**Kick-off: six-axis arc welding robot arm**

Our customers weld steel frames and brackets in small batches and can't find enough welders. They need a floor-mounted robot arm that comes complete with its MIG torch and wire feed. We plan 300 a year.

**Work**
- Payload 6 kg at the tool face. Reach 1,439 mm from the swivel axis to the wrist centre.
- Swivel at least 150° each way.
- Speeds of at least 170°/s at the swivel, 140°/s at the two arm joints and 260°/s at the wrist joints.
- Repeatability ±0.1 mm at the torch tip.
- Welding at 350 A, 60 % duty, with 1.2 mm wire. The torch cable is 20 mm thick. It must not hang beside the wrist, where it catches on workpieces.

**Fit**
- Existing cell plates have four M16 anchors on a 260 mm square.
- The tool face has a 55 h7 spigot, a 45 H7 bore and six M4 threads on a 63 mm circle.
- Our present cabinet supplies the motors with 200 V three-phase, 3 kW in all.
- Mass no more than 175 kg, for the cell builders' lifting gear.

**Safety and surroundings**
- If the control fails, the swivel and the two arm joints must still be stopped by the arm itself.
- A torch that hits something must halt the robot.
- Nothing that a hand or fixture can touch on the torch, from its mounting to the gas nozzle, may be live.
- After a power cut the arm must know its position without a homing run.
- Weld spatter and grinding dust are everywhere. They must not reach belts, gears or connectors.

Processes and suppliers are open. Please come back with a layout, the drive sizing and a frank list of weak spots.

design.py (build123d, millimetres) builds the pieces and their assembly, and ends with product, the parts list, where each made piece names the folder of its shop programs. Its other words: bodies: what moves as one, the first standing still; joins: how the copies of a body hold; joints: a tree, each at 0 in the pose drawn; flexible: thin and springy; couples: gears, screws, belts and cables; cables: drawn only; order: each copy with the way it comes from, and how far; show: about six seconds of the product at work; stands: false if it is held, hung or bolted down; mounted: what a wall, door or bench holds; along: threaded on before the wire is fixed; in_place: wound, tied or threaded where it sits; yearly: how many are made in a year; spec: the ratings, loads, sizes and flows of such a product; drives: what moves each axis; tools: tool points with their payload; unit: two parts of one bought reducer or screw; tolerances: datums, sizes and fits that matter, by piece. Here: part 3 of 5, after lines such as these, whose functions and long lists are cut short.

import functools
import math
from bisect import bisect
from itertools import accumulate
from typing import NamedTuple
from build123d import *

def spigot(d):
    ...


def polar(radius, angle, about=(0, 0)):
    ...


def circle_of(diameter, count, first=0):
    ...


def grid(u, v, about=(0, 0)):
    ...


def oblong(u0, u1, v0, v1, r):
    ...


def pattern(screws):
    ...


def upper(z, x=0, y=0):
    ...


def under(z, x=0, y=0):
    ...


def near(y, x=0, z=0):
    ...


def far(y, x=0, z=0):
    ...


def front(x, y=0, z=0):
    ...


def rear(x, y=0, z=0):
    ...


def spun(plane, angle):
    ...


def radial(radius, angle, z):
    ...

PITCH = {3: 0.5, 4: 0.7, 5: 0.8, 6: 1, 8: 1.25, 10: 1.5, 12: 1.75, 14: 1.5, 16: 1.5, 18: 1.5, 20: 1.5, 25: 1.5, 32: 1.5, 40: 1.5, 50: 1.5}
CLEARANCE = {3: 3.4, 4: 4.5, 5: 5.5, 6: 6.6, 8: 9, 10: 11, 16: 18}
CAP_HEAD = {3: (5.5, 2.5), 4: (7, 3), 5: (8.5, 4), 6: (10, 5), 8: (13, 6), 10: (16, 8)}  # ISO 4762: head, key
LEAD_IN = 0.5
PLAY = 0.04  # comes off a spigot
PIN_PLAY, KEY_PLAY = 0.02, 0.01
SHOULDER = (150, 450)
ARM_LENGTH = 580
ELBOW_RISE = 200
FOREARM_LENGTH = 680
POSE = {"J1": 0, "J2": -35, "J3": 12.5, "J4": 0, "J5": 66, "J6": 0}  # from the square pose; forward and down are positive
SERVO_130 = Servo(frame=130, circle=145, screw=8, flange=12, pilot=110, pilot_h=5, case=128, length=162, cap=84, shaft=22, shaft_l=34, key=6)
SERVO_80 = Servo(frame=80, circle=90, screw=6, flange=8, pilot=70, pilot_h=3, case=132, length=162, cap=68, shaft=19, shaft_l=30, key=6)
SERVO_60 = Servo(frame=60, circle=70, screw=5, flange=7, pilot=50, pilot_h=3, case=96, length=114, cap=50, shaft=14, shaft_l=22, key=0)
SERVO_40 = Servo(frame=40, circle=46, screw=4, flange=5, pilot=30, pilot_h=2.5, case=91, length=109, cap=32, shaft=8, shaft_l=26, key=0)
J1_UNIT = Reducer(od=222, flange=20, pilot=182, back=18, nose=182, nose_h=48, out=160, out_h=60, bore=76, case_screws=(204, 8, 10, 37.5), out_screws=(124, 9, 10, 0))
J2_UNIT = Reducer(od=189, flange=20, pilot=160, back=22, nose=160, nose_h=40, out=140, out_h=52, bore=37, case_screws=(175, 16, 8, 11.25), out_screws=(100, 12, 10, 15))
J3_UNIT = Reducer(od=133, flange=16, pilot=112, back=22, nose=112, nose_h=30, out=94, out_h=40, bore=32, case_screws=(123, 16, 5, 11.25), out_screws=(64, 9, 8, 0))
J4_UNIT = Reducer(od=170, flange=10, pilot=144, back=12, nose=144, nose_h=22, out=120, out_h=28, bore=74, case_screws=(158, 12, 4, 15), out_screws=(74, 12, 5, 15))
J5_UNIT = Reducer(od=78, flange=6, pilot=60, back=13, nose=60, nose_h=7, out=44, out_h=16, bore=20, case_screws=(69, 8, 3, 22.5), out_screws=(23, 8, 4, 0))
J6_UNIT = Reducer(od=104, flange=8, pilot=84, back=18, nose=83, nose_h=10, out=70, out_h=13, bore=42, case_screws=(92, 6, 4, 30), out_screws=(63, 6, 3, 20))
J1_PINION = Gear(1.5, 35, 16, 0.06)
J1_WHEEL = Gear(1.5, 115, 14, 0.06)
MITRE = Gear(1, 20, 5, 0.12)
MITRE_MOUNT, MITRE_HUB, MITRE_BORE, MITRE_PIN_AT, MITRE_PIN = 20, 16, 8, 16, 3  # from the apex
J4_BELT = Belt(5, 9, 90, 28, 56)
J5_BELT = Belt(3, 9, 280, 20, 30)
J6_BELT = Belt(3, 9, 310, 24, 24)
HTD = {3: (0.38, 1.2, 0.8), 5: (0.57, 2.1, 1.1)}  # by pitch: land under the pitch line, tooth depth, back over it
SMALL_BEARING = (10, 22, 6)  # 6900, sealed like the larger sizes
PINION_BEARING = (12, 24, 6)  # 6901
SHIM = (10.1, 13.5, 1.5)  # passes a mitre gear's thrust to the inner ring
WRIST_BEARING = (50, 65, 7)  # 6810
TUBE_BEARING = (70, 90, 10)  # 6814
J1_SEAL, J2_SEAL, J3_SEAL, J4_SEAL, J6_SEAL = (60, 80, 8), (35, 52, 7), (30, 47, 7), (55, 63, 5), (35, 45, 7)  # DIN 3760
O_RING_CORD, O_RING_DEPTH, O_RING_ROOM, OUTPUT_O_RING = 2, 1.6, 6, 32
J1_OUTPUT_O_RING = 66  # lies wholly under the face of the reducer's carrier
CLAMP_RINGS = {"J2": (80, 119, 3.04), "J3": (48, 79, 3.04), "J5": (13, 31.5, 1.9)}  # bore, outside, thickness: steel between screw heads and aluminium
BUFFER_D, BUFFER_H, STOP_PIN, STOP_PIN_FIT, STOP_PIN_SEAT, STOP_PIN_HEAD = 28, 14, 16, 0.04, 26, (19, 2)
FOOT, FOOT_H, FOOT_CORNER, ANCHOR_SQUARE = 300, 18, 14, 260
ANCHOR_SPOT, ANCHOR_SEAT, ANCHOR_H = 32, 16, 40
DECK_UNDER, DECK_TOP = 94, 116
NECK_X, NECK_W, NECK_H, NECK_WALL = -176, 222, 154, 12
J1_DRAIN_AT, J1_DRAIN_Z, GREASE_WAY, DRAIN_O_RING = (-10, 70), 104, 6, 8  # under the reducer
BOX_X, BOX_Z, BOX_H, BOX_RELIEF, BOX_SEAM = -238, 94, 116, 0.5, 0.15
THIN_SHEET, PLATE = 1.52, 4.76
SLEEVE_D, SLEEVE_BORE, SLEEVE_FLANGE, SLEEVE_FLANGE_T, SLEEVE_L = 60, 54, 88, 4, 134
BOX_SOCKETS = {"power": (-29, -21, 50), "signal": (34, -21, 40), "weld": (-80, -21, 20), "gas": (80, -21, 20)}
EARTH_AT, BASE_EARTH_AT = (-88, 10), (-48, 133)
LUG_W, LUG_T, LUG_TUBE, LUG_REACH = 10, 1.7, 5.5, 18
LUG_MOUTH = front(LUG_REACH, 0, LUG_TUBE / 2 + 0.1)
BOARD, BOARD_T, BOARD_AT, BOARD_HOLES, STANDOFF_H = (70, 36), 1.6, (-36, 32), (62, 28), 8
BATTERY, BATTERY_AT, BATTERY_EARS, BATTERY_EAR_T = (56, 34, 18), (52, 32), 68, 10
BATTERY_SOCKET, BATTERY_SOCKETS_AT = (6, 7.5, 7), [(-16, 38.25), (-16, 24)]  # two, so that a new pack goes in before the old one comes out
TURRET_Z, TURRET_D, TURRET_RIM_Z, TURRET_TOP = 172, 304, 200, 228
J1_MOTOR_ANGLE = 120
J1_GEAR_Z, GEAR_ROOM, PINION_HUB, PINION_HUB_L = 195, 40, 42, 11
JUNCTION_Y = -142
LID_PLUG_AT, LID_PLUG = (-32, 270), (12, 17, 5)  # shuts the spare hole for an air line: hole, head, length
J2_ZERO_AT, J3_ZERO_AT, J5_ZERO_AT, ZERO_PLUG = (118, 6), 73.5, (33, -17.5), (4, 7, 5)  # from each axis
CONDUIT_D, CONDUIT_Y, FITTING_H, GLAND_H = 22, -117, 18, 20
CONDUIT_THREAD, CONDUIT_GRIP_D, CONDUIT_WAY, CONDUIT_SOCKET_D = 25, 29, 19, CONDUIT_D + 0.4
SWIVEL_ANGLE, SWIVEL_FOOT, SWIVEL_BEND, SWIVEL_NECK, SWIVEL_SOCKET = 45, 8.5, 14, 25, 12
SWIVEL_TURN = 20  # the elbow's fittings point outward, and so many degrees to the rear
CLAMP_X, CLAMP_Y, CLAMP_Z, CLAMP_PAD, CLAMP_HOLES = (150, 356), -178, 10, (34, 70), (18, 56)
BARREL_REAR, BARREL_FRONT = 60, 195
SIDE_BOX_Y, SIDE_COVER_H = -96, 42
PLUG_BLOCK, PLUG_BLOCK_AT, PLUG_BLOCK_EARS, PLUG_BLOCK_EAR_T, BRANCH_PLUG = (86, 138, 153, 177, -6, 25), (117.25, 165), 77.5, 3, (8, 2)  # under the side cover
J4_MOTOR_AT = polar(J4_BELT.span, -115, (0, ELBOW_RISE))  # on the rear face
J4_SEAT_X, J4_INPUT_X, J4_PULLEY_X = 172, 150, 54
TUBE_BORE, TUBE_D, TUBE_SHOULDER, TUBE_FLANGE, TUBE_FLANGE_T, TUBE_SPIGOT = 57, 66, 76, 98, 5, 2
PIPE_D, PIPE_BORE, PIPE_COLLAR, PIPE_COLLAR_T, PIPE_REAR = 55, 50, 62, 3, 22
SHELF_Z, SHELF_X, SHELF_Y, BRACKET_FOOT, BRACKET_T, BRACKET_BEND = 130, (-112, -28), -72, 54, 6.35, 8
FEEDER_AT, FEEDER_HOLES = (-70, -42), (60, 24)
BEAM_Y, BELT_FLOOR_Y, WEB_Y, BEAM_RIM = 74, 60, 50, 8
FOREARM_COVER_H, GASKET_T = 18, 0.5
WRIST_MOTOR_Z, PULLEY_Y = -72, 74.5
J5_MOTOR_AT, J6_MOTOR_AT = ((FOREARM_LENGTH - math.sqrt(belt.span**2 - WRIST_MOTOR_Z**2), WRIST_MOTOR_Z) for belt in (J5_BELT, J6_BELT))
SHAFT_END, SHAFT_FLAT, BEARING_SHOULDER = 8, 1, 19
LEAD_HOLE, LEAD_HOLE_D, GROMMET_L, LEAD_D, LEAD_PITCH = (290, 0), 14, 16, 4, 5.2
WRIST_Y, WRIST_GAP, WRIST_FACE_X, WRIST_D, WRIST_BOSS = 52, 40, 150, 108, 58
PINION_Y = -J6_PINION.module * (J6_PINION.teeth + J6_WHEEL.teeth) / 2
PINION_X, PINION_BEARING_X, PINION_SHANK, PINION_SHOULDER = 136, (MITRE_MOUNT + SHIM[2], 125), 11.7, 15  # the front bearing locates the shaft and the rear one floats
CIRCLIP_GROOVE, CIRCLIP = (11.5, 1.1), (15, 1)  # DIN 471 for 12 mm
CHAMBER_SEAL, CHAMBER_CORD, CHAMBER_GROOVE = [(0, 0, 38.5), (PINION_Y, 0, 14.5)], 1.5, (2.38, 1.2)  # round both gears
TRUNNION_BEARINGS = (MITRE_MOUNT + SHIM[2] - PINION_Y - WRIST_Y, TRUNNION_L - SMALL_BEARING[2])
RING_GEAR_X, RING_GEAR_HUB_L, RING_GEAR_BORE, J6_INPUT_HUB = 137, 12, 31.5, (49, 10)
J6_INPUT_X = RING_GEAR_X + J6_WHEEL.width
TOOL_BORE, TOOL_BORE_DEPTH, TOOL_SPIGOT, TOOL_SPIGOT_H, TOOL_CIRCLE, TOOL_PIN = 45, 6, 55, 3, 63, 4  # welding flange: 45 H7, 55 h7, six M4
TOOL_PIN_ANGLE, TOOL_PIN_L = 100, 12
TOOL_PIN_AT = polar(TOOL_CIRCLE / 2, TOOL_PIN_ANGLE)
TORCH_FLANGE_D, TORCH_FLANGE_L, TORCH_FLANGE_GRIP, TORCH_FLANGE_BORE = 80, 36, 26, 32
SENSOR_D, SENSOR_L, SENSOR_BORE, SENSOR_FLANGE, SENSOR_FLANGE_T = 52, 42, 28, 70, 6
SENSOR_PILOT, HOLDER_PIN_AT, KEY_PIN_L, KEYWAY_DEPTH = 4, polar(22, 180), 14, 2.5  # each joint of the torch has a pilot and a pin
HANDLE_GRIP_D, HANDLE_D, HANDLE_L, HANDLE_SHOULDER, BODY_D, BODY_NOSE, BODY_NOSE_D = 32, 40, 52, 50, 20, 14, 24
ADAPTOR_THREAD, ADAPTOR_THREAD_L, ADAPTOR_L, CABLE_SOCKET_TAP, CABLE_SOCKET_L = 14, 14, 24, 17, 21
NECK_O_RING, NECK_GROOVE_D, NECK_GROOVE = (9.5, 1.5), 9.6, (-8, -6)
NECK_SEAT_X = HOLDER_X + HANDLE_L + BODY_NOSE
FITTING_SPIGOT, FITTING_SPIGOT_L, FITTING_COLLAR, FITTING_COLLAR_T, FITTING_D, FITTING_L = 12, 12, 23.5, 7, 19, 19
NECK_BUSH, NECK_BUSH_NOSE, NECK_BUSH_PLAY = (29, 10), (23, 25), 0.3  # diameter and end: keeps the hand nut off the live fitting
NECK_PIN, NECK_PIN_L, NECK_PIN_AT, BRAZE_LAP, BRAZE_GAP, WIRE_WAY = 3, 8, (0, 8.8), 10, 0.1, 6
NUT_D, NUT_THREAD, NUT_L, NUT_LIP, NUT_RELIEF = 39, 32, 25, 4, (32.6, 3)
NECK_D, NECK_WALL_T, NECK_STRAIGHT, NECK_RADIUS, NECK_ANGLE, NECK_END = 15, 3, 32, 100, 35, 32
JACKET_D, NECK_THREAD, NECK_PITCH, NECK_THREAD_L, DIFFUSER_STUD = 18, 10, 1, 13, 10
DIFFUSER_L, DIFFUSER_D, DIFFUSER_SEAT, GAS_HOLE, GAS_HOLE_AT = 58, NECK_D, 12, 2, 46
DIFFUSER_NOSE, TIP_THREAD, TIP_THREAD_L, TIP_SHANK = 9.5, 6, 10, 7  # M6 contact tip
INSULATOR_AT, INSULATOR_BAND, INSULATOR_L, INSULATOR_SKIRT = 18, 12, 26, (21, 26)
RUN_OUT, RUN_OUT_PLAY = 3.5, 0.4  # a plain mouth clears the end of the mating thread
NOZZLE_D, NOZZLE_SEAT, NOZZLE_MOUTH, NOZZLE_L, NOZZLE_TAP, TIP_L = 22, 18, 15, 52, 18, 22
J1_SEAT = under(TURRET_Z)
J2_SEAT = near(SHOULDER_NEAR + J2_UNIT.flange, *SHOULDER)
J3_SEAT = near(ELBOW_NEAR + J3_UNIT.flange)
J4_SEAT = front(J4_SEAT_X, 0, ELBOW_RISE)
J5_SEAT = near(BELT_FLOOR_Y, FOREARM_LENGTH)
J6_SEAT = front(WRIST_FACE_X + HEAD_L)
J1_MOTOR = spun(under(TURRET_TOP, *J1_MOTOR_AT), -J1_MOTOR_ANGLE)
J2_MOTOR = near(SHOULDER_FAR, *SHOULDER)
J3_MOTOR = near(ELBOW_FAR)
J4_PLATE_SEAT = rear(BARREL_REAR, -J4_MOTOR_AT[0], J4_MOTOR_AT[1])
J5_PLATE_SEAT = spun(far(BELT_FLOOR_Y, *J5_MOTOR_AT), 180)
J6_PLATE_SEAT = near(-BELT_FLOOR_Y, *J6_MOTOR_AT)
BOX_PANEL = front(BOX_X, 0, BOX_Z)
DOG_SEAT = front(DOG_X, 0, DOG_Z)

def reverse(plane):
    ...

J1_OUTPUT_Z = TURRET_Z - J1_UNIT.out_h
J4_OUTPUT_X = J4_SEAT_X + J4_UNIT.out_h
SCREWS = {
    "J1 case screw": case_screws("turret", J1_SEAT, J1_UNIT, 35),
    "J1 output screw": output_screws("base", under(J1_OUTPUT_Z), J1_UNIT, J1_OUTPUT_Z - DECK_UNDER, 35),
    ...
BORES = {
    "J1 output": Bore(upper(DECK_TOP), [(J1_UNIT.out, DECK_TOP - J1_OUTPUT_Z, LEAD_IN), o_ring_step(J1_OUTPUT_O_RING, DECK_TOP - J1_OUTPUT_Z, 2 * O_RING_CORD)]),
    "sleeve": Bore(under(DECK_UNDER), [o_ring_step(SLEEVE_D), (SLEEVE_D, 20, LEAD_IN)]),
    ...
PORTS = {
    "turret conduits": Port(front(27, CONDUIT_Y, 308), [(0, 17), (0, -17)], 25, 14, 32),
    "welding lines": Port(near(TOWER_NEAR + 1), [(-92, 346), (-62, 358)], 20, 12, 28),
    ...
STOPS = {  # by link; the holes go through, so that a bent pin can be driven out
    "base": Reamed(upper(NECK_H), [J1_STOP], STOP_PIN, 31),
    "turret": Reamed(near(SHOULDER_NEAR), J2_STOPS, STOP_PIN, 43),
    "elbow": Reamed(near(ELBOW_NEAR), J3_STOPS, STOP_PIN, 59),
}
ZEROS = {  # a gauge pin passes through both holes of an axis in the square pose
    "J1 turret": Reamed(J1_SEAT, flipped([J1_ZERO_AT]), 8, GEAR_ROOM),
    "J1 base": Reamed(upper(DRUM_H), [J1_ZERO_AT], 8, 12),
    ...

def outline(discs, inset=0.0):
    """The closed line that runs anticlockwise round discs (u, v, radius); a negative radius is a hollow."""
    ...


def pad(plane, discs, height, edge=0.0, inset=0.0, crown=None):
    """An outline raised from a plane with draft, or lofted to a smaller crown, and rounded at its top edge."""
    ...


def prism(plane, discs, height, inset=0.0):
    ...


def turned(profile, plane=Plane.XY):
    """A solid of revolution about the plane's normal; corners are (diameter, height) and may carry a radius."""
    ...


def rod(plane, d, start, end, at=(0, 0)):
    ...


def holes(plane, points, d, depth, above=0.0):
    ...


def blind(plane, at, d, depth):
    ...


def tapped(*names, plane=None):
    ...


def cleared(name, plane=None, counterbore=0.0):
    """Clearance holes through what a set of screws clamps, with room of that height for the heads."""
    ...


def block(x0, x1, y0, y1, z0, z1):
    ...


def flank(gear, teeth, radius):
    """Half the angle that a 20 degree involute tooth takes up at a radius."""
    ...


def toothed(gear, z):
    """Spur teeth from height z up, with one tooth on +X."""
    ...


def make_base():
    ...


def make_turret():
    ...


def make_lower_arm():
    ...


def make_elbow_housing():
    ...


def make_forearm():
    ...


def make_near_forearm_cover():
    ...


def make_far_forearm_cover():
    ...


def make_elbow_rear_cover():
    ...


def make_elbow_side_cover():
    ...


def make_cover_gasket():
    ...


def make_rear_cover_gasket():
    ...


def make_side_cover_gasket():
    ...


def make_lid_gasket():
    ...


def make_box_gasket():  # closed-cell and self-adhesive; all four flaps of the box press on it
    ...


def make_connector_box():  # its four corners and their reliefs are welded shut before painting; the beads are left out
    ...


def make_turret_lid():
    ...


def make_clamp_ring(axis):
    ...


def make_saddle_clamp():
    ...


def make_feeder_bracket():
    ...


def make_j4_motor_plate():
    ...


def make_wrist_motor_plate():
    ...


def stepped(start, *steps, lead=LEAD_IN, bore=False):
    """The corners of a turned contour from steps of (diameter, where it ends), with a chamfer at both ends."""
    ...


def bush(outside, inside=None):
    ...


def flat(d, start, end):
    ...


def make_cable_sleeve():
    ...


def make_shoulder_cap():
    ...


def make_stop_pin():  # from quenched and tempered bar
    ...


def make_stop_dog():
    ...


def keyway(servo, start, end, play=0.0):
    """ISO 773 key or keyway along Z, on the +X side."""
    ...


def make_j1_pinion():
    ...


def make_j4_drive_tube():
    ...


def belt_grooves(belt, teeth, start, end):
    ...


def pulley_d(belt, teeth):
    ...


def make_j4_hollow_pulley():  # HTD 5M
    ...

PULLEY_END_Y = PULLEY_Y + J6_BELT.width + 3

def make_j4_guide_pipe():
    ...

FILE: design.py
def make_neck_fitting():
    outside = stepped(-FITTING_SPIGOT_L, (FITTING_SPIGOT - PLAY, NECK_GROOVE[0]), (NECK_GROOVE_D, NECK_GROOVE[1]), (FITTING_SPIGOT - PLAY, 0), (FITTING_COLLAR, FITTING_COLLAR_T), (FITTING_D, FITTING_L))
    with BuildPart() as fitting:
        add(bush(outside, stepped(-FITTING_SPIGOT_L, (WIRE_WAY, FITTING_L - BRAZE_LAP), (NECK_D + BRAZE_GAP, FITTING_L), bore=True)))
        add(blind(under(0, *NECK_PIN_AT), (0, 0), NECK_PIN, NECK_PIN_L / 2 + 0.5), mode=Mode.SUBTRACT)
    return fitting.part


def make_neck_bush():
    inside = stepped(0.5, (FITTING_COLLAR + NECK_BUSH_PLAY, FITTING_COLLAR_T), (FITTING_D + NECK_BUSH_PLAY, NECK_BUSH_NOSE[1]), lead=0.3, bore=True)
    with BuildPart() as insulator:
        add(bush(stepped(0.5, NECK_BUSH, NECK_BUSH_NOSE), inside))
    return insulator.part


def make_hand_nut():
    lip = NUT_L - NUT_LIP
    with BuildPart() as nut:
        add(bush(stepped(0, (NUT_D, NUT_L), lead=2), stepped(0, (NUT_THREAD, lip - NUT_RELIEF[1]), (NUT_RELIEF[0], lip), (NECK_BUSH_NOSE[0] + 0.5, NUT_L), bore=True)))
    return nut.part


def neck_end():
    """The swan neck runs along X and bends toward -Z."""
    bend_end = Pos(NECK_STRAIGHT, 0, -NECK_RADIUS) * Rot(0, NECK_ANGLE, 0) * Pos(0, 0, NECK_RADIUS)
    return Plane(bend_end * front(NECK_END).location)


def neck_tube(outside, bore, start):
    end = neck_end()
    with BuildPart() as tube:
        with BuildLine():
            Line((start, 0, 0), (NECK_STRAIGHT, 0, 0))
            TangentArc((NECK_STRAIGHT, 0, 0), end.offset(-NECK_END).origin, tangent=(1, 0, 0))
            Line(end.offset(-NECK_END).origin, end.origin)
        with BuildSketch(front(start)):
            Circle(outside / 2)
            Circle(bore / 2, mode=Mode.SUBTRACT)
        sweep()
    return tube.part


def make_swan_neck():
    with BuildPart() as neck:
        add(neck_tube(NECK_D, NECK_D - 2 * NECK_WALL_T, 0))
        add(rod(neck_end(), NECK_THREAD, -NECK_THREAD_L, 0), mode=Mode.SUBTRACT)
    return neck.part


# Bought units


def make_neck_jacket():
    return neck_tube(JACKET_D, NECK_D, BRAZE_LAP)


def make_gas_diffuser():
    inside = stepped(-DIFFUSER_STUD, (TIP_THREAD - PITCH[TIP_THREAD], DIFFUSER_L - TIP_THREAD_L), (TIP_THREAD, DIFFUSER_L), lead=0)
    with BuildPart() as diffuser:
        add(bush(stepped(-DIFFUSER_STUD, (NECK_THREAD, 0), (DIFFUSER_D, INSULATOR_AT), (DIFFUSER_SEAT, INSULATOR_AT + INSULATOR_L), (DIFFUSER_NOSE, DIFFUSER_L)), inside))
        add([rod(radial(0, angle, GAS_HOLE_AT), GAS_HOLE, 0, DIFFUSER_D) for angle in range(0, 360, 90)], mode=Mode.SUBTRACT)
    return diffuser.part


def make_nozzle_insulator():  # its skirt covers the diffuser and laps the neck's jacket
    skirt, length = INSULATOR_SKIRT
    inside = stepped(-length, (JACKET_D + 0.2, 1 - INSULATOR_AT), (DIFFUSER_D + RUN_OUT_PLAY, 0), (DIFFUSER_SEAT + RUN_OUT_PLAY, RUN_OUT), (DIFFUSER_SEAT, INSULATOR_L), lead=0)
    with BuildPart() as insulator:
        add(bush(stepped(-length, (skirt, 0), (NOZZLE_D, INSULATOR_BAND), (NOZZLE_SEAT, INSULATOR_L)), inside))
    return insulator.part


def make_gas_nozzle():
    outside = [(NOZZLE_D - 0.6, 0), (NOZZLE_D, 0.3), (NOZZLE_D, NOZZLE_L - 12), (NOZZLE_MOUTH + 4, NOZZLE_L)]
    bore = stepped(0, (NOZZLE_SEAT + RUN_OUT_PLAY, RUN_OUT), (NOZZLE_SEAT, NOZZLE_TAP), (NOZZLE_SEAT - PITCH[NOZZLE_SEAT], NOZZLE_L - 16), lead=0)
    with BuildPart() as nozzle:
        add(bush(outside, [*bore, (NOZZLE_MOUTH, NOZZLE_L - 8), (NOZZLE_MOUTH, NOZZLE_L)]))
    return nozzle.part


def servo_sockets(servo):
    """The mouths of a motor's keyed sockets: power with brake, and encoder. The J4 motor has moulded-in leads, with plugs at their free ends."""
    if servo is SERVO_40:
        return [under(-servo.length - 4, side * servo.cap / 5) for side in (-1, 1)]
    return [front(servo.cap / 2 + (2 if servo is SERVO_60 else 8), side * servo.cap / 8, -(servo.case + servo.length) / 2) for side in (-1, 1)]


def make_servo_case(servo):
    half, journal = servo.frame / 2, servo.shaft + 0.06
    seams = [(2 * half - 3 - cut, -servo.case * share + z) for share in (0.2, 0.72) for cut, z in ((0, 1), (2, 0), (0, -1))]
    with BuildPart() as case:
        add(prism(Plane.XY, oblong(-half, half, -half, half, half / 4), -servo.flange))
        # Pilot, stator, brake and encoder cap
        add(turned([(0, servo.pilot_h), (servo.pilot - 1, servo.pilot_h), (spigot(servo.pilot), servo.pilot_h - 0.5), (spigot(servo.pilot), -1), (2 * half - 3, -1), *seams,
                    (2 * half - 3, -servo.case, half / 14), (servo.cap, -servo.case), (servo.cap, -servo.length, half / 8), (0, -servo.length)]))
        corners = circle_of(servo.circle, 4, 45)
        add(holes(Plane.XY, corners, CLEARANCE[servo.screw], servo.flange), mode=Mode.SUBTRACT)
        add(bush(stepped(-servo.case, (journal, -0.7 * servo.case - 0.1), (1.1 * half + 1, -0.15 * servo.case + 0.1), (journal, servo.pilot_h), lead=0)), mode=Mode.SUBTRACT)
        add([rod(mouth, max(servo.cap / 4 - 1, 10), -12, 0) for mouth in servo_sockets(servo)])
    return case.part


def make_servo_rotor(servo):
    with BuildPart() as rotor:
        add(bush(stepped(1 - servo.case, (servo.shaft - PLAY / 2, -0.7 * servo.case), (0.55 * servo.frame, -0.15 * servo.case), (servo.shaft - PLAY / 2, servo.shaft_l))))
        if servo.key:
            add(keyway(servo, servo.pilot_h + 3, servo.shaft_l - 2))
            add(tapped("J2 draw bolt", plane=upper(servo.shaft_l)), mode=Mode.SUBTRACT)
        else:
            add(flat(servo.shaft, servo.pilot_h + 1, servo.shaft_l), mode=Mode.SUBTRACT)
    return rotor.part


def make_reducer_case(unit):
    low = -unit.flange if unit is J5_UNIT else 0
    outside = stepped(-unit.back, (spigot(unit.pilot), low), (unit.od, low + unit.flange), (spigot(unit.nose), unit.nose_h))
    inside = stepped(-unit.back, (unit.bore, 4 - unit.back), (unit.out + 10, unit.nose_h - 3), (unit.out + 0.1, unit.nose_h), lead=0)
    with BuildPart() as case:
        add(bush(outside, inside))
        add(holes(upper(low), pattern(unit.case_screws), CLEARANCE[unit.case_screws[2]], 0, unit.flange), mode=Mode.SUBTRACT)
    return case.part


def make_reducer_output(unit, screws, through, input_end):
    start = 4.1 - unit.back
    with BuildPart() as output:
        add(bush(stepped(start, (unit.out + 9.94, unit.nose_h - 3.05), (spigot(unit.out), unit.out_h)), stepped(start, (unit.bore + 4.1, start + 3), (unit.bore, input_end + 0.1), (through, unit.out_h), lead=0)))
        add(tapped(screws, plane=upper(unit.out_h)), mode=Mode.SUBTRACT)
        if unit is J1_UNIT:
            u, v = J1_DRAIN_AT
            add([rod(Plane.XY, GREASE_WAY, input_end + 6, unit.out_h, (u, -v)), rod(near(0, u, input_end + 10), GREASE_WAY - 1, 0, v)], mode=Mode.SUBTRACT)
    return output.part


def input_journal(unit, end):
    return (unit.bore - 0.06, 4.05 - unit.back), (unit.bore + 4, 7 - unit.back), (unit.bore - 0.06, end)


def make_j1_centre_gear():
    start = TURRET_Z - J1_GEAR_Z - J1_WHEEL.width
    with BuildPart() as gear:
        add([toothed(J1_WHEEL, start), bush(stepped(start + 1, *input_journal(J1_UNIT, 20)))])
        Hole(SLEEVE_D / 2 + 2)
    return gear.part


def make_input_gear(servo, d, length):
    start = servo.pilot_h + 0.5
    with BuildPart() as gear:
        add(bush(stepped(start, (d, length), lead=1)))
        add([rod(Plane.XY, servo.shaft, 0, servo.shaft_l), keyway(servo, 0, servo.shaft_l, KEY_PLAY), *cleared("J2 draw bolt", upper(servo.shaft_l), length)], mode=Mode.SUBTRACT)
    return gear.part


def hollow_generator(unit, start, hub, end, recess, bore, screws):
    with BuildPart() as generator:
        add(bush(stepped(start, (hub[0], start + hub[1]), *input_journal(unit, end)), stepped(start, (recess, start + TUBE_SPIGOT + 0.5), (bore, end), bore=True)))
        add(tapped(screws, plane=under(start)), mode=Mode.SUBTRACT)
    return generator.part


def make_j4_wave_generator():
    return hollow_generator(J4_UNIT, J4_INPUT_X - J4_SEAT_X, (TUBE_FLANGE, 8), 10, TUBE_D, TUBE_BORE, "Drive tube screw")


def make_j6_wave_generator():
    return hollow_generator(J6_UNIT, J6_INPUT_X - J6_SEAT.origin.X, J6_INPUT_HUB, 6, J6_SEAL[0], RING_GEAR_BORE, "Ring gear screw")


def make_j5_wave_generator():
    start, shoulder = BELT_FLOOR_Y - PULLEY_END_Y, BELT_FLOOR_Y - PULLEY_Y
    with BuildPart() as generator:
        add(bush(stepped(start, (SHAFT_END - PLAY, shoulder), *input_journal(J5_UNIT, 2))))
        add(flat(SHAFT_END, start, shoulder), mode=Mode.SUBTRACT)
    return generator.part


def make_pulley(belt, teeth, bore):
    d, length = pulley_d(belt, teeth), belt.width + 3
    with BuildPart() as pulley:
        add(bush(stepped(0, (d + 4, 1), (d, length - 1), (d + 4, length), lead=0)))
        add(belt_grooves(belt, teeth, 1, length - 1), mode=Mode.SUBTRACT)
        add([rod(Plane.XY, bore, 0, length) - flat(bore + PLAY, 0, length), rod(front(0, 0, length / 2), 3, 0, d)], mode=Mode.SUBTRACT)
    return pulley.part


def make_belt(belt):
    """The driving pulley stands at the origin and the driven one on +X."""
    land, depth, back = HTD[belt.pitch]
    r1, r2 = belt.radius(belt.driver), belt.radius(belt.driven)
    wheels, slant = [(0, 0, r1), (belt.span, 0, r2)], math.asin((r2 - r1) / belt.span)
    first, last = math.sqrt(2 * r1 * depth) + belt.pitch / 2, belt.span * math.cos(slant) - math.sqrt(2 * r2 * depth)
    tooth = [(-0.33 * belt.pitch, 0), (-0.17 * belt.pitch, depth), (0.17 * belt.pitch, depth), (0.33 * belt.pitch, 0)]
    run = [(0, 0), *((first + k * belt.pitch + s, h) for k in range(int((last - first) / belt.pitch)) for s, h in tooth), (belt.span * math.cos(slant), 0)]
    run = [Vector(s, r1 - land - h).rotate(Axis.Z, math.degrees(slant)) for s, h in run]
    other = [Vector(p.X, -p.Y) for p in run]
    inside = Wire([*Wire.make_polygon(run, close=False).edges(), Edge.make_three_point_arc(run[-1], (belt.span + r2 - land, 0), other[-1]),
                   *Wire.make_polygon(other, close=False).edges(), Edge.make_three_point_arc(other[0], (land - r1, 0), run[0])])
    with BuildPart() as loop:
        add(Solid.extrude(upper(-belt.width / 2) * Face(outline(wheels, -back), [inside]), (0, 0, belt.width)))
    return loop.part


def make_mitre_gear():
    """The apex is at the origin."""
    r, slant = MITRE.module * MITRE.teeth / 2, math.sqrt(0.5)
    cone = r / slant
    toe = 1 - MITRE.width / cone
    heights = (-1.25, -0.6, 0, 0.6, 1.15)
    half = [Vector(r + h * slant, (cone + h) * math.radians(180 * slant / MITRE.teeth - flank(MITRE, MITRE.teeth / slant, cone + h)), r - h * slant) for h in heights]
    gap = Solid.make_loft([Wire.make_polygon([p * f for p in half] + [Vector(p.X, -p.Y, p.Z) * f for p in half[::-1]]) for f in (toe - 0.1, 1.1)], ruled=True)
    with BuildPart() as gear:
        add(turned([(MITRE_BORE, 7.3), (11.3, 7.3), (2 * (r + slant) * toe, (r - slant) * toe), (2 * (r + slant), r - slant), (MITRE_HUB, 2 * r - MITRE_HUB / 2), (MITRE_HUB, MITRE_MOUNT), (MITRE_BORE, MITRE_MOUNT)]))
        add([Rot(0, 0, k * 360 / MITRE.teeth) * gap for k in range(MITRE.teeth)], mode=Mode.SUBTRACT)
        add(rod(front(0, 0, MITRE_PIN_AT), MITRE_PIN, -MITRE_HUB, MITRE_HUB), mode=Mode.SUBTRACT)
    return gear.part


def make_spring_pin():  # ISO 8752, as fitted, with its slot in the line of the load
    with BuildPart() as pin:
        add(bush(stepped(0, (MITRE_PIN, MITRE_HUB), lead=0.3), stepped(0, (MITRE_PIN - 1.2, MITRE_HUB), lead=0)))
        add(block(0, MITRE_PIN, -0.18, 0.18, 0, MITRE_HUB), mode=Mode.SUBTRACT)
    return pin.part


def make_ring(bore, od, height):
    edge = min(0.3, (od - bore) / 8)
    with BuildPart() as ring:
        add(bush(stepped(0, (od, height), lead=edge), bore and stepped(0, (bore, height), lead=edge, bore=True)))
    return ring.part


def make_bearing_rings(bore, od, width):
    split, (start, end) = bore + 0.32 * (od - bore), (0.4 * width, 0.6 * width)
    with BuildPart() as inner:
        add(make_ring(bore, split, width))
        add(turned([(split - 0.9, start), (od, start), (od, end), (split - 0.9, end)]), mode=Mode.SUBTRACT)
    with BuildPart() as outer:
        add([make_ring(split + 0.06, od, width), turned([(split - 0.8, start + PLAY), (od - 1, start + PLAY), (od - 1, end - PLAY), (split - 0.8, end - PLAY)])])
    return inner.part, outer.part


def make_lip_seal(d, od, width):
    k = min(1, (od - d) / 16)
    with BuildPart() as seal:
        add(turned([(d + 3 * k, 0), (od, 0), (od, width - 0.6), (od - k, width), (od - 4 * k, width), (od - 4 * k, 2), (d + 6 * k, 2), (d + 4 * k, width - 0.5), (d + 2 * k, width - 0.5), (d, 0.75 * width), (d, 0.65 * width)]))
    return seal.part


def make_chamber_o_ring():
    path = outline(CHAMBER_SEAL)
    with BuildPart() as ring:
        with BuildSketch(Plane(path @ 0, z_dir=path % 0)):
            Circle(CHAMBER_CORD / 2)
        sweep(path=path)
    return ring.part


def make_circlip():  # without its eyes
    with BuildPart() as clip:
        with BuildSketch():
            Circle(CIRCLIP[0] / 2)
            Circle(CIRCLIP_GROOVE[0] / 2, mode=Mode.SUBTRACT)
            Rectangle(CIRCLIP[0], 2, align=(Align.MIN, Align.CENTER), mode=Mode.SUBTRACT)
        extrude(amount=CIRCLIP[1])
    return clip.part


def make_blind_plug(hole, head, length):
    with BuildPart() as plug:
        add(bush(stepped(-length, (hole, 0), (head, 2))))
    return plug.part


GLAND_LANES = [polar(4.4, angle) for angle in (0, 60, 300, 120, 240, 180)]  # J5 and J6 power and encoder, sensor, feeder
GLAND_LEVEL = PORTS["wrist leads"].plane.origin.Z + GASKET_T
TRUNK_SOCKETS = [near(PLUG_BLOCK[2] - 6, PORTS["elbow conduits"].plane.from_local_coords((*p, -26)).X, GLAND_LEVEL) for p in PORTS["elbow conduits"].points]
WRIST_SOCKETS = [far(PLUG_BLOCK[3] + BRANCH_PLUG[1], 91 + 8.4 * k, GLAND_LEVEL + v) for k, (_, v) in enumerate(GLAND_LANES)]
ELBOW_SOCKETS = [under(PLUG_BLOCK[4] - BRANCH_PLUG[1], x, 160) for x in (110, 99, 121, 132)]  # J3 and J4 power and encoder


def make_plug_block():
    with BuildPart() as frame:
        add([block(*PLUG_BLOCK), prism(Plane.XY, [(*p, 4) for p in SCREWS["Plug block screw"].points], PLUG_BLOCK_EAR_T)])
        add([rod(mouth, 16, -10, 0) for mouth in TRUNK_SOCKETS] + [rod(mouth, BRANCH_PLUG[0], -8, 0) for mouth in WRIST_SOCKETS + ELBOW_SOCKETS])
        add(cleared("Plug block screw", Plane.XY), mode=Mode.SUBTRACT)
    return frame.part


def make_o_ring(bore, cord=O_RING_CORD):
    with BuildPart() as ring:
        Torus((bore + cord) / 2, cord / 2)
    return ring.part


def hexagon(across, start, end):
    return Solid.extrude(Face(Wire.make_polygon([(*p, start) for p in circle_of(across / math.cos(math.pi / 6), 6, 30)])), (0, 0, end - start))


@functools.cache
def make_screw(norm, d, length):
    head, key = CAP_HEAD[d]
    shank = [(0, -length), (0.8 * d, -length), (d, 0.1 * d - length), (d, 0)]
    with BuildPart() as screw:
        if norm == "ISO4762":
            add(turned([*shank, (head, 0), (head, 0.9 * d), (head - 0.2 * d, d), (0, d)]))
            add(hexagon(key, 0.45 * d, d), mode=Mode.SUBTRACT)
        elif norm == "ISO7380":
            add(turned([*shank, (1.9 * d, 0), (1.9 * d, 0.08 * d), (1.7 * d, 0.24 * d), (0.85 * d, 0.55 * d), (0, 0.55 * d)]))
            add(hexagon(0.6 * d, 0.15 * d, d), mode=Mode.SUBTRACT)
        else:
            add(turned([*shank, (0, 0)]))
            add(hexagon(d / 2, -0.39 * length, 0), mode=Mode.SUBTRACT)
    return screw.part


def make_nut(d, across, height):
    with BuildPart() as nut:
        add(hexagon(across, 0, height))
        Hole(d / 2)
    return nut.part


def make_floor_anchor():  # without its length in the concrete
    with BuildPart() as anchor:
        Cylinder(8, ANCHOR_H, align=(Align.CENTER, Align.CENTER, Align.MIN))
        chamfer(anchor.edges().sort_by(Axis.Z)[-1], 1.5)
    return anchor.part


def make_gland(thread, across, height, bore, mouth):
    with BuildPart() as gland:
        add([bush(stepped(-8, (thread, 0), (across + 1, 2), (across, height), lead=0.8)), hexagon(across + 0.2, 2.5, 7.5)])
        add(bush(stepped(-8, (bore, 8), (mouth, height), lead=0)), mode=Mode.SUBTRACT)
    return gland.part


SWIVEL_AXIS = Axis((0, SWIVEL_BEND, SWIVEL_FOOT), (-1, 0, 0))
SWIVEL_MOUTH = Plane(Pos(SWIVEL_AXIS.position) * Rot(-SWIVEL_ANGLE, 0, 0) * Pos(0, -SWIVEL_BEND, SWIVEL_SOCKET))


def make_angled_fitting():  # leads its conduit past the lower arm's side when the elbow folds
    with BuildPart() as fitting:
        add(make_gland(CONDUIT_THREAD, CONDUIT_GRIP_D, SWIVEL_FOOT, CONDUIT_WAY, CONDUIT_WAY))
        with BuildSketch(upper(SWIVEL_FOOT)):
            Circle(SWIVEL_NECK / 2)
            Circle(CONDUIT_WAY / 2, mode=Mode.SUBTRACT)
        revolve(axis=SWIVEL_AXIS, revolution_arc=SWIVEL_ANGLE)
        add(SWIVEL_MOUTH.offset(-SWIVEL_SOCKET) * make_ring(CONDUIT_SOCKET_D, CONDUIT_GRIP_D, SWIVEL_SOCKET))
    return fitting.part


def make_panel_socket(thread, contacts):
    with BuildPart() as socket:
        add(bush(stepped(-12, (thread, 0), (thread + 8, 4), (thread - 2, 22))))
        add([rod(Plane.XY, thread - 8, 12, 22), block(-1.5, 1.5, 0, thread / 2 - 2.5, 12, 22)], mode=Mode.SUBTRACT)
        add(holes(upper(12), circle_of(thread - 18, contacts) if contacts > 1 else [(0, 0)], 3 if contacts > 1 else 7, 8 if contacts else 24), mode=Mode.SUBTRACT)
    return socket.part


def make_battery_board():
    with BuildPart() as board:
        with BuildSketch():
            Rectangle(*BOARD)
            with GridLocations(*BOARD_HOLES, 2, 2):
                Circle(1.6, mode=Mode.SUBTRACT)
        extrude(amount=BOARD_T)
    return board.part


def make_battery_socket():
    width, _, height = BATTERY_SOCKET
    with BuildPart() as socket:
        Box(*BATTERY_SOCKET, align=(Align.CENTER, Align.CENTER, Align.MIN))
        add(block(width / 2 - 0.8, width, -1.5, 1.5, 2, height + 1), mode=Mode.SUBTRACT)
    return socket.part


def make_battery_pack():
    with BuildPart() as pack:
        with BuildSketch():
            SlotCenterToCenter(BATTERY_EARS, 12)
            with GridLocations(BATTERY_EARS, 0, 2, 1):
                Circle(2, mode=Mode.SUBTRACT)
        extrude(amount=BATTERY_EAR_T)
        Box(*BATTERY, align=(Align.CENTER, Align.CENTER, Align.MIN))
        fillet(pack.edges().group_by(Axis.Z)[-1].filter_by(Axis.X), 7)
    return pack.part


def make_wire_feeder():
    wire = front(0, -FEEDER_AT[1], ELBOW_RISE - SHELF_Z - BRACKET_T)
    with BuildPart() as feeder:
        # Insulating foot, worm gearbox, roll housing and upright motor
        add([prism(Plane.XY, oblong(-40, 40, -24, 24, 5), 18), pad(near(0), oblong(-36, 44, 12, 94, 22), 28, 6), pad(near(0), oblong(-42, 48, 24, 96, 8), -52, 3)])
        add(turned([(0, 88), (60, 88), (60, 98), (68, 100), (68, 122), (65, 124), (65, 212), (68, 213), (68, 228, 6), (0, 228)], upper(0, 6, 0)))
        add([rod(wire, 24, 40, 62), rod(wire, 14, -62, -36), rod(near(0, 4, 56), 40, 0, 32)])
        add([rod(near(52), 26, -6, 2, p) for p in grid(36, 28, (3, wire.origin.Z))])
        add(turned([(0, 30), (14, 30), (14, 46), (46, 48), (46, 66, 6), (0, 66)], rear(0, 4, 66)))
        add(tapped("Feeder screw", plane=under(0)), mode=Mode.SUBTRACT)
    return feeder.part


def make_shock_sensor():
    boot = [(SENSOR_D - 10 * (k % 2), 18 + 3 * k) for k in range(5)]
    pilot = stepped(-SENSOR_PILOT, (TORCH_FLANGE_BORE - 2 * PLAY, LEAD_IN))[:-1]  # easy, so that the close pin goes in with it
    inside = stepped(-SENSOR_PILOT, (SENSOR_BORE, SENSOR_L - SENSOR_PILOT - 0.5), (HANDLE_GRIP_D + PLAY, SENSOR_L), bore=True)
    with BuildPart() as sensor:
        add(bush([*pilot, (SENSOR_FLANGE, 0), (SENSOR_FLANGE, SENSOR_FLANGE_T), (SENSOR_D, SENSOR_FLANGE_T), *boot, (SENSOR_D, SENSOR_L)], inside))
        add([rod(Plane.XY, TOOL_PIN, 0, SENSOR_FLANGE_T, TOOL_PIN_AT), rod(upper(SENSOR_L), TOOL_PIN, -TOOL_PIN_L / 2, 0, HOLDER_PIN_AT)], mode=Mode.SUBTRACT)
        add(tapped("Holder screw", plane=upper(SENSOR_L)) + cleared("Sensor screw", Plane.XY), mode=Mode.SUBTRACT)
    return sensor.part


def make_power_adaptor():
    with BuildPart() as adaptor:
        add([bush(stepped(-ADAPTOR_L, (BODY_D - 2, 0), (ADAPTOR_THREAD, ADAPTOR_THREAD_L))), hexagon(BODY_D - 1, -14, -6)])
        Hole(WIRE_WAY / 2)
    return adaptor.part


def make_lead_grommet():
    with BuildPart() as grommet:
        add(bush(stepped(-GROMMET_L, (LEAD_HOLE_D, 0), (LEAD_HOLE_D + 4, 2))))
        add([rod(Plane.XY, LEAD_HOLE_D - 2, 6 - GROMMET_L, 2), *holes(Plane.XY, circle_of(LEAD_PITCH, 2), LEAD_D + 0.4, GROMMET_L)], mode=Mode.SUBTRACT)
    return grommet.part


def make_earth_lug():
    with BuildPart() as lug:
        add([prism(Plane.XY, [(0, 0, LUG_W / 2), (LUG_REACH - 8, 0, 2)], LUG_T), rod(LUG_MOUTH, LUG_TUBE, -10, 0)])
        add([rod(Plane.XY, 6.4, 0, LUG_T), rod(LUG_MOUTH, 3.8, -6, 0)], mode=Mode.SUBTRACT)
    return lug.part


def make_contact_tip():
    with BuildPart() as tip:
        add(bush([(TIP_THREAD, -TIP_SHANK), (TIP_THREAD, 0), (8, 0), (8, TIP_L - 6), (4, TIP_L)], stepped(-TIP_SHANK, (1.3, TIP_L), lead=0)))
    return tip.part


FRAME = {"base": Location(), "turret": Rot(0, 0, POSE["J1"])}
FRAME["lower arm"] = FRAME["turret"] * Pos(SHOULDER[0], 0, SHOULDER[1]) * Rot(0, POSE["J2"] - 90, 0)
FRAME["elbow"] = FRAME["J4 input"] = FRAME["lower arm"] * Pos(ARM_LENGTH, 0, 0) * Rot(0, POSE["J3"] + 90, 0)
FRAME["forearm"] = FRAME["elbow"] * Pos(0, 0, ELBOW_RISE) * Rot(POSE["J4"], 0, 0)
FRAME["wrist"] = FRAME["forearm"] * Pos(FOREARM_LENGTH, 0, 0) * Rot(0, POSE["J5"], 0)
FRAME["flange"] = FRAME["wrist"] * Rot(POSE["J6"], 0, 0)
FRAME |= {"J2 rotor": FRAME["turret"], "J3 rotor": FRAME["elbow"], "J6 generator": FRAME["wrist"]}


def on(body, plane=Plane.XY):
    return FRAME[body] * plane.location


def toward(plane, start, end):
    """A plane moved to start, with its X pointing at end."""
    return Plane(plane.location * Pos(*start) * Rot(0, 0, math.degrees(math.atan2(end[1] - start[1], end[0] - start[0]))))


def inside(outer, inner):
    return Plane(outer.location * inner.location)


def mouths(name, carrier=Plane.XY):
    return [Plane(carrier.location * PORTS[name].plane.location * Pos(*p)) for p in PORTS[name].points]


def screws(name):
    s = SCREWS[name]
    return [on(s.body, s.plane) * Pos(*p, s.grip) * make_screw(s.norm, s.d, s.length) for p in s.points]


def pulley_in_place(name):
    link, seat, belt, teeth, bore, _ = PULLEYS[name]
    return on(link, seat) * make_pulley(belt, teeth, bore)


J5_AT = (FOREARM_LENGTH, 0)
SIDE_COVER_SEAT = near(SIDE_BOX_Y - GASKET_T)
REAR_COVER_SEAT = rear(BARREL_REAR - GASKET_T)
LID_SEAT = near(JUNCTION_Y - GASKET_T)
FEEDER_SEAT = upper(SHELF_Z + BRACKET_T, *FEEDER_AT)
J1_PINION_SEAT = reverse(J1_MOTOR.offset(SERVO_130.shaft_l))
PINION_AXIS = front(0, PINION_Y)
INPUT_AXIS = spun(near(PINION_Y), 180 / MITRE.teeth)
NECK_SEAT = upper(0, NECK_SEAT_X + FITTING_L - BRAZE_LAP)
NECK_TIP = inside(NECK_SEAT, neck_end())
SOCKET = {name: rear(BOX_X, u, BOX_Z + v) for name, (u, v, _) in BOX_SOCKETS.items()}
PULLEYS = {  # link, seat, belt, teeth, bore, the body that it turns with
    "J4 motor pulley": ("elbow", J4_PLATE_SEAT.offset(BARREL_REAR - J4_PULLEY_X + 0.5), J4_BELT, J4_BELT.driver, SERVO_60.shaft, "J4 rotor"),
    "J5 motor pulley": ("forearm", J5_PLATE_SEAT.offset(PULLEY_Y - BELT_FLOOR_Y), J5_BELT, J5_BELT.driver, SHAFT_END, "J5 rotor"),
    "J5 input pulley": ("forearm", far(PULLEY_Y, *J5_AT), J5_BELT, J5_BELT.driven, SHAFT_END, "J5 input"),
    "J6 motor pulley": ("forearm", near(-PULLEY_Y, *J6_MOTOR_AT), J6_BELT, J6_BELT.driver, SHAFT_END, "J6 rotor"),
    "J6 input pulley": ("wrist", INPUT_AXIS.offset(PULLEY_Y + PINION_Y), J6_BELT, J6_BELT.driven, SHAFT_END, "J6 input"),
}
SMALL_BEARINGS = [*(near(-WRIST_Y).offset(z) for z in TRUNNION_BEARINGS), PINION_AXIS.offset(PINION_BEARING_X[0])]
PINION_KEY = inside(J1_PINION_SEAT, front(SERVO_130.shaft / 2 + 2.5, 0, J1_PINION.width + PINION_HUB_L / 2))
MOTORS = {"J1": ("turret", J1_MOTOR, SERVO_130), "J2": ("turret", spun(J2_MOTOR, 180), SERVO_130), "J3": ("elbow", J3_MOTOR, SERVO_80),
          "J4": ("elbow", J4_PLATE_SEAT, SERVO_60), "J5": ("forearm", J5_PLATE_SEAT, SERVO_40), "J6": ("forearm", J6_PLATE_SEAT, SERVO_40)}
EARTH_LUGS = [*(Plane(BOX_PANEL.location * Pos(*EARTH_AT, THIN_SHEET + k * LUG_T) * Rot(0, 0, 90 * k)) for k in (0, 1)), SCREWS["Base earth screw"].plane]
PLUGS = [("turret", "J1 grease"), ("turret", "J2 drain"), ("lower arm", "J3 grease"), ("elbow", "J3 drain"), ("base", "J1 drain"), ("lower arm", "J2 grease"),
         *(("wrist", port) for port in ("mitre grease", "mitre drain", "J6 grease", "J6 drain"))]
CONDUIT_ENDS = [*(("turret", p) for p in mouths("turret conduits")), *(("elbow", p) for p in mouths("elbow conduits", SIDE_COVER_SEAT))]
SWIVEL_SEATS = [spun(seat, SWIVEL_TURN) for _, seat in CONDUIT_ENDS[2:]]
SWIVEL_ENDS = [inside(seat, SWIVEL_MOUTH) for seat in SWIVEL_SEATS]
GLANDS = [*(("turret", p) for p in mouths("welding lines") + mouths("motor leads")), *(("elbow", p) for p in mouths("J3 leads") + mouths("wrist leads", SIDE_COVER_SEAT))]

if __name__ == "__main__":
    motor = {axis: on(link, seat) for axis, (link, seat, _) in MOTORS.items()}
    main_case, main_rotor, wrist_case, wrist_rotor = make_servo_case(SERVO_130), make_servo_rotor(SERVO_130), make_servo_case(SERVO_40), make_servo_rotor(SERVO_40)
    small_inner, small_outer = make_bearing_rings(*SMALL_BEARING)
    wrist_inner, wrist_outer = make_bearing_rings(*WRIST_BEARING)
    tube_inner, tube_outer = make_bearing_rings(*TUBE_BEARING)
    pinion_inner, pinion_outer = make_bearing_rings(*PINION_BEARING)
    saddle, gasket, wrist_plate, mitre_gear = make_saddle_clamp(), make_cover_gasket(), make_wrist_motor_plate(), make_mitre_gear()
    buffer, standoff, mitre_pin, washer = make_ring(STOP_PIN, BUFFER_D, BUFFER_H), make_ring(3, 4.2, STANDOFF_H), make_spring_pin(), make_ring(17, 30, 3)
    conduit_fitting, gland = make_gland(CONDUIT_THREAD, CONDUIT_GRIP_D, FITTING_H, CONDUIT_WAY, CONDUIT_SOCKET_D), make_gland(20, 24, GLAND_H, 15, 14)
    angled_fitting = make_angled_fitting()
    stop_pin, tool_pin, small_nut, main_o_ring = make_stop_pin(), make_ring(0, TOOL_PIN, TOOL_PIN_L), make_nut(20, 24, 4), make_o_ring(SERVO_130.pilot)
    output_o_ring, shim, earth_lug, grommet = make_o_ring(OUTPUT_O_RING), make_ring(*SHIM), make_earth_lug(), make_lead_grommet()
    anchors = [Pos(*p, ANCHOR_SEAT) for p in grid(ANCHOR_SQUARE, ANCHOR_SQUARE)]
    stops = [on(link, s.plane) * Pos(*p) for link, s in STOPS.items() for p in s.points]
    ring_seat = {axis: on(s.body, s.plane.offset(s.grip - ring[2])) for axis, ring in CLAMP_RINGS.items() for s in [SCREWS[f"{axis} output screw"]]}
    assembly = Compound(children=[
        on("base") * make_base(),  # Base-1
        *[place * washer for place in anchors],  # Anchor washer
        *[place * Pos(0, 0, -ANCHOR_SEAT) * make_floor_anchor() for place in anchors],  # Floor anchor
        *[place * Pos(0, 0, 3) * make_nut(16, 24, 14.8) for place in anchors],  # Anchor nut
        on("base", upper(DECK_UNDER)) * make_cable_sleeve(),  # Cable sleeve-1
        on("base", upper(J1_OUTPUT_Z - O_RING_DEPTH / 2)) * make_o_ring(J1_OUTPUT_O_RING),  # J1 output O-ring-1
        on("base", upper(DECK_UNDER + O_RING_DEPTH / 2)) * make_o_ring(SLEEVE_D),  # Sleeve O-ring-1
        on("base", BOX_PANEL) * make_connector_box(),  # Connector box-1
        on("base", rear(NECK_X)) * make_box_gasket(),  # Box gasket-1
        on("base", upper(J1_OUTPUT_Z - O_RING_DEPTH / 2, *J1_DRAIN_AT)) * make_o_ring(DRAIN_O_RING),  # Drain O-ring-1
        on("base", SOCKET["power"]) * make_panel_socket(50, 12),  # Motor power socket-1
        on("base", SOCKET["signal"]) * make_panel_socket(40, 16),  # Encoder socket-1
        on("base", SOCKET["weld"]) * make_panel_socket(20, 1),  # Welding socket-1
        on("base", SOCKET["gas"]) * make_panel_socket(20, 0),  # Gas coupling-1
        on("base", reverse(SOCKET["power"]).offset(THIN_SHEET)) * make_nut(50, 55, 5),  # Power socket nut-1
        on("base", reverse(SOCKET["signal"]).offset(THIN_SHEET)) * make_nut(40, 46, 5),  # Large lock nut-1
        *[on("base", reverse(SOCKET[name]).offset(THIN_SHEET)) * small_nut for name in ("weld", "gas")],  # Small lock nut
        on("base", rear(BOX_X, EARTH_AT[0], BOX_Z + EARTH_AT[1])) * make_screw("ISO4762", 6, 16),  # Earth screw-1
        on("base", BOX_PANEL) * Pos(*EARTH_AT, THIN_SHEET + 2 * LUG_T) * make_nut(6, 10, 5.2),  # Earth nut-1
        *[on("base", seat) * earth_lug for seat in EARTH_LUGS],  # Earth lug
        *[on("base", BOX_PANEL) * Pos(*p) * standoff for p in SCREWS["Board screw"].points],  # Board standoff
        on("base", BOX_PANEL) * Pos(*BOARD_AT, STANDOFF_H) * make_battery_board(),  # Battery board-1
        *[on("base", BOX_PANEL) * Pos(*p, STANDOFF_H + BOARD_T) * make_battery_socket() for p in BATTERY_SOCKETS_AT],  # Battery socket
        on("base", BOX_PANEL) * Pos(*BATTERY_AT, THIN_SHEET) * make_battery_pack(),  # Encoder battery-1
        *[place * buffer for place in stops],  # Stop buffer
        *[place * stop_pin for place in stops],  # Stop pin
        on("turret") * make_turret(),  # Turret-1
        on("turret", near(JUNCTION_Y)) * make_lid_gasket(),  # Lid gasket-1
        on("turret", LID_SEAT) * make_turret_lid(),  # Turret lid-1
        on("turret", LID_SEAT) * Pos(*LID_PLUG_AT, THIN_SHEET) * make_blind_plug(*LID_PLUG),  # Lid plug-1
        on("turret", DOG_SEAT) * make_stop_dog(),  # Stop dog-1
        on("turret", J1_SEAT) * make_reducer_case(J1_UNIT),  # J1 reducer case-1
        on("turret", J1_SEAT.offset(-O_RING_DEPTH / 2)) * make_o_ring(J1_UNIT.pilot),  # J1 case O-ring-1
        on("base", J1_SEAT) * make_reducer_output(J1_UNIT, "J1 output screw", SLEEVE_D + 2, 20),  # J1 reducer output-1
        on("turret", spun(J1_SEAT, -J1_MOTOR_ANGLE)) * make_j1_centre_gear(),  # J1 centre gear-1
        on("turret", J1_PINION_SEAT) * make_j1_pinion(),  # J1 pinion-1
        on("turret", J1_SEAT.offset(-GEAR_ROOM - J1_SEAL[2])) * make_lip_seal(*J1_SEAL),  # J1 lip seal-1
        *[motor[axis] * main_case for axis in ("J1", "J2")],  # Main servo motor
        *[motor[axis] * main_rotor for axis in ("J1", "J2")],  # Main servo rotor
        *[motor[axis] * Pos(0, 0, O_RING_DEPTH / 2) * main_o_ring for axis in ("J1", "J2")],  # Main motor O-ring
        on("turret", J2_SEAT) * make_reducer_case(J2_UNIT),  # J2 reducer case-1
        on("turret", J2_SEAT.offset(-J2_UNIT.back - O_RING_DEPTH / 2)) * make_o_ring(J2_UNIT.pilot - 2 * O_RING_CORD),  # J2 case O-ring-1
        on("lower arm", near(J2_SEAT.origin.Y)) * make_reducer_output(J2_UNIT, "J2 output screw", 20, 26),  # J2 reducer output-1
        motor["J2"] * make_input_gear(SERVO_130, J2_SEAL[0], 66),  # J2 input gear-1
        motor["J2"] * Pos(0, 0, SERVO_130.pilot_h + 1) * make_lip_seal(*J2_SEAL),  # J2 lip seal-1
        on("lower arm") * make_lower_arm(),  # Lower arm-1
        *[on("lower arm", SCREWS[f"{axis} output screw"].plane.offset(O_RING_DEPTH / 2)) * output_o_ring for axis in ("J2", "J3")],  # Output O-ring
        ring_seat["J2"] * make_clamp_ring("J2"),  # J2 clamp ring-1
        ring_seat["J3"] * make_clamp_ring("J3"),  # J3 clamp ring-1
        on("lower arm", SCREWS["Cap screw"].plane) * make_shoulder_cap(),  # Shoulder cap-1
        *[on("lower arm", near(CLAMP_Y, x, CLAMP_Z)) * saddle for x in CLAMP_X],  # Saddle clamp
        on("elbow") * make_elbow_housing(),  # Elbow housing-1
        on("elbow", J3_SEAT) * make_reducer_case(J3_UNIT),  # J3 reducer case-1
        on("elbow", J3_SEAT.offset(-J3_UNIT.back - O_RING_DEPTH / 2)) * make_o_ring(J3_UNIT.pilot - 2 * O_RING_CORD),  # J3 case O-ring-1
        on("lower arm", near(J3_SEAT.origin.Y, ARM_LENGTH)) * make_reducer_output(J3_UNIT, "J3 output screw", 16, 18),  # J3 reducer output-1
        motor["J3"] * make_input_gear(SERVO_80, J3_SEAL[0], 58),  # J3 input gear-1
        motor["J3"] * make_servo_case(SERVO_80),  # J3 servo motor-1
        motor["J3"] * make_servo_rotor(SERVO_80),  # J3 servo rotor-1
        motor["J3"] * Pos(0, 0, O_RING_DEPTH / 2) * make_o_ring(SERVO_80.pilot),  # J3 motor O-ring-1
        motor["J3"] * Pos(0, 0, SERVO_80.pilot_h + 1) * make_lip_seal(*J3_SEAL),  # J3 lip seal-1
        on("elbow", J4_SEAT) * make_reducer_case(J4_UNIT),  # J4 reducer case-1
        on("forearm", front(J4_SEAT_X)) * make_reducer_output(J4_UNIT, "J4 output screw", PIPE_D + 0.3, 10),  # J4 reducer output-1
        on("elbow", J4_SEAT) * make_j4_wave_generator(),  # J4 wave generator-1
        on("elbow", front(J4_PULLEY_X, 0, ELBOW_RISE)) * make_j4_drive_tube(),  # J4 drive tube-1
        on("elbow", front(BARREL_REAR, 0, ELBOW_RISE)) * tube_inner,  # Tube bearing inner ring-1
        on("elbow", front(BARREL_REAR, 0, ELBOW_RISE)) * tube_outer,  # Tube bearing outer ring-1
        on("elbow", rear(J4_PULLEY_X, 0, ELBOW_RISE)) * make_j4_hollow_pulley(),  # J4 hollow pulley-1
        motor["J4"] * make_servo_case(SERVO_60),  # J4 servo motor-1
        motor["J4"] * make_servo_rotor(SERVO_60),  # J4 servo rotor-1
        motor["J4"] * make_j4_motor_plate(),  # J4 motor plate-1
        on("elbow", toward(rear(J4_PULLEY_X - 6.5), J4_MOTOR_AT, (0, ELBOW_RISE))) * make_belt(J4_BELT),  # J4 belt-1
        on("elbow", rear(BARREL_REAR)) * make_rear_cover_gasket(),  # Rear cover gasket-1
        on("elbow", REAR_COVER_SEAT) * make_elbow_rear_cover(),  # Elbow rear cover-1
        on("elbow", reverse(inside(REAR_COVER_SEAT, BORES["J4 seal"].plane))) * make_lip_seal(*J4_SEAL),  # J4 lip seal-1
        on("elbow", near(SIDE_BOX_Y)) * make_plug_block(),  # Plug block-1
        on("elbow", near(SIDE_BOX_Y)) * make_side_cover_gasket(),  # Side cover gasket-1
        on("elbow", SIDE_COVER_SEAT) * make_elbow_side_cover(),  # Elbow side cover-1
        on("elbow") * make_feeder_bracket(),  # Feeder bracket-1
        on("elbow", FEEDER_SEAT) * make_wire_feeder(),  # Wire feeder-1
        on("forearm", rear(J4_OUTPUT_X)) * make_j4_guide_pipe(),  # J4 guide pipe-1
        on("forearm") * make_forearm(),  # Forearm-1
        *[on("forearm", seat) * grommet for seat in (near(-BELT_FLOOR_Y, *LEAD_HOLE), far(BELT_FLOOR_Y, *LEAD_HOLE))],  # Lead grommet
        *[on("forearm", near(y)) * gasket for y in (-BEAM_Y, BEAM_Y + GASKET_T)],  # Cover gasket
        on("forearm", near(-BEAM_Y - GASKET_T)) * make_near_forearm_cover(),  # Near forearm cover-1
        on("forearm", far(BEAM_Y + GASKET_T)) * make_far_forearm_cover(),  # Far forearm cover-1
        *[motor[axis] * wrist_case for axis in ("J5", "J6")],  # Wrist servo motor
        *[motor[axis] * wrist_rotor for axis in ("J5", "J6")],  # Wrist servo rotor
        *[motor[axis] * wrist_plate for axis in ("J5", "J6")],  # Wrist motor plate
        on("forearm", J5_SEAT) * make_reducer_case(J5_UNIT),  # J5 reducer case-1
        on("wrist", near(BELT_FLOOR_Y)) * make_reducer_output(J5_UNIT, "J5 output screw", 6, 2),  # J5 reducer output-1
        on("forearm", J5_SEAT) * make_j5_wave_generator(),  # J5 wave generator-1
        ring_seat["J5"] * make_clamp_ring("J5"),  # J5 clamp ring-1
        on("forearm", ZEROS["J5 forearm"].plane) * Pos(*J5_ZERO_AT) * make_blind_plug(*ZERO_PLUG),  # Zero hole plug-1
        pulley_in_place("J4 motor pulley"),  # J4 motor pulley-1
        pulley_in_place("J5 motor pulley"),  # J5 motor pulley-1
        pulley_in_place("J5 input pulley"),  # J5 input pulley-1
        pulley_in_place("J6 motor pulley"),  # J6 motor pulley-1
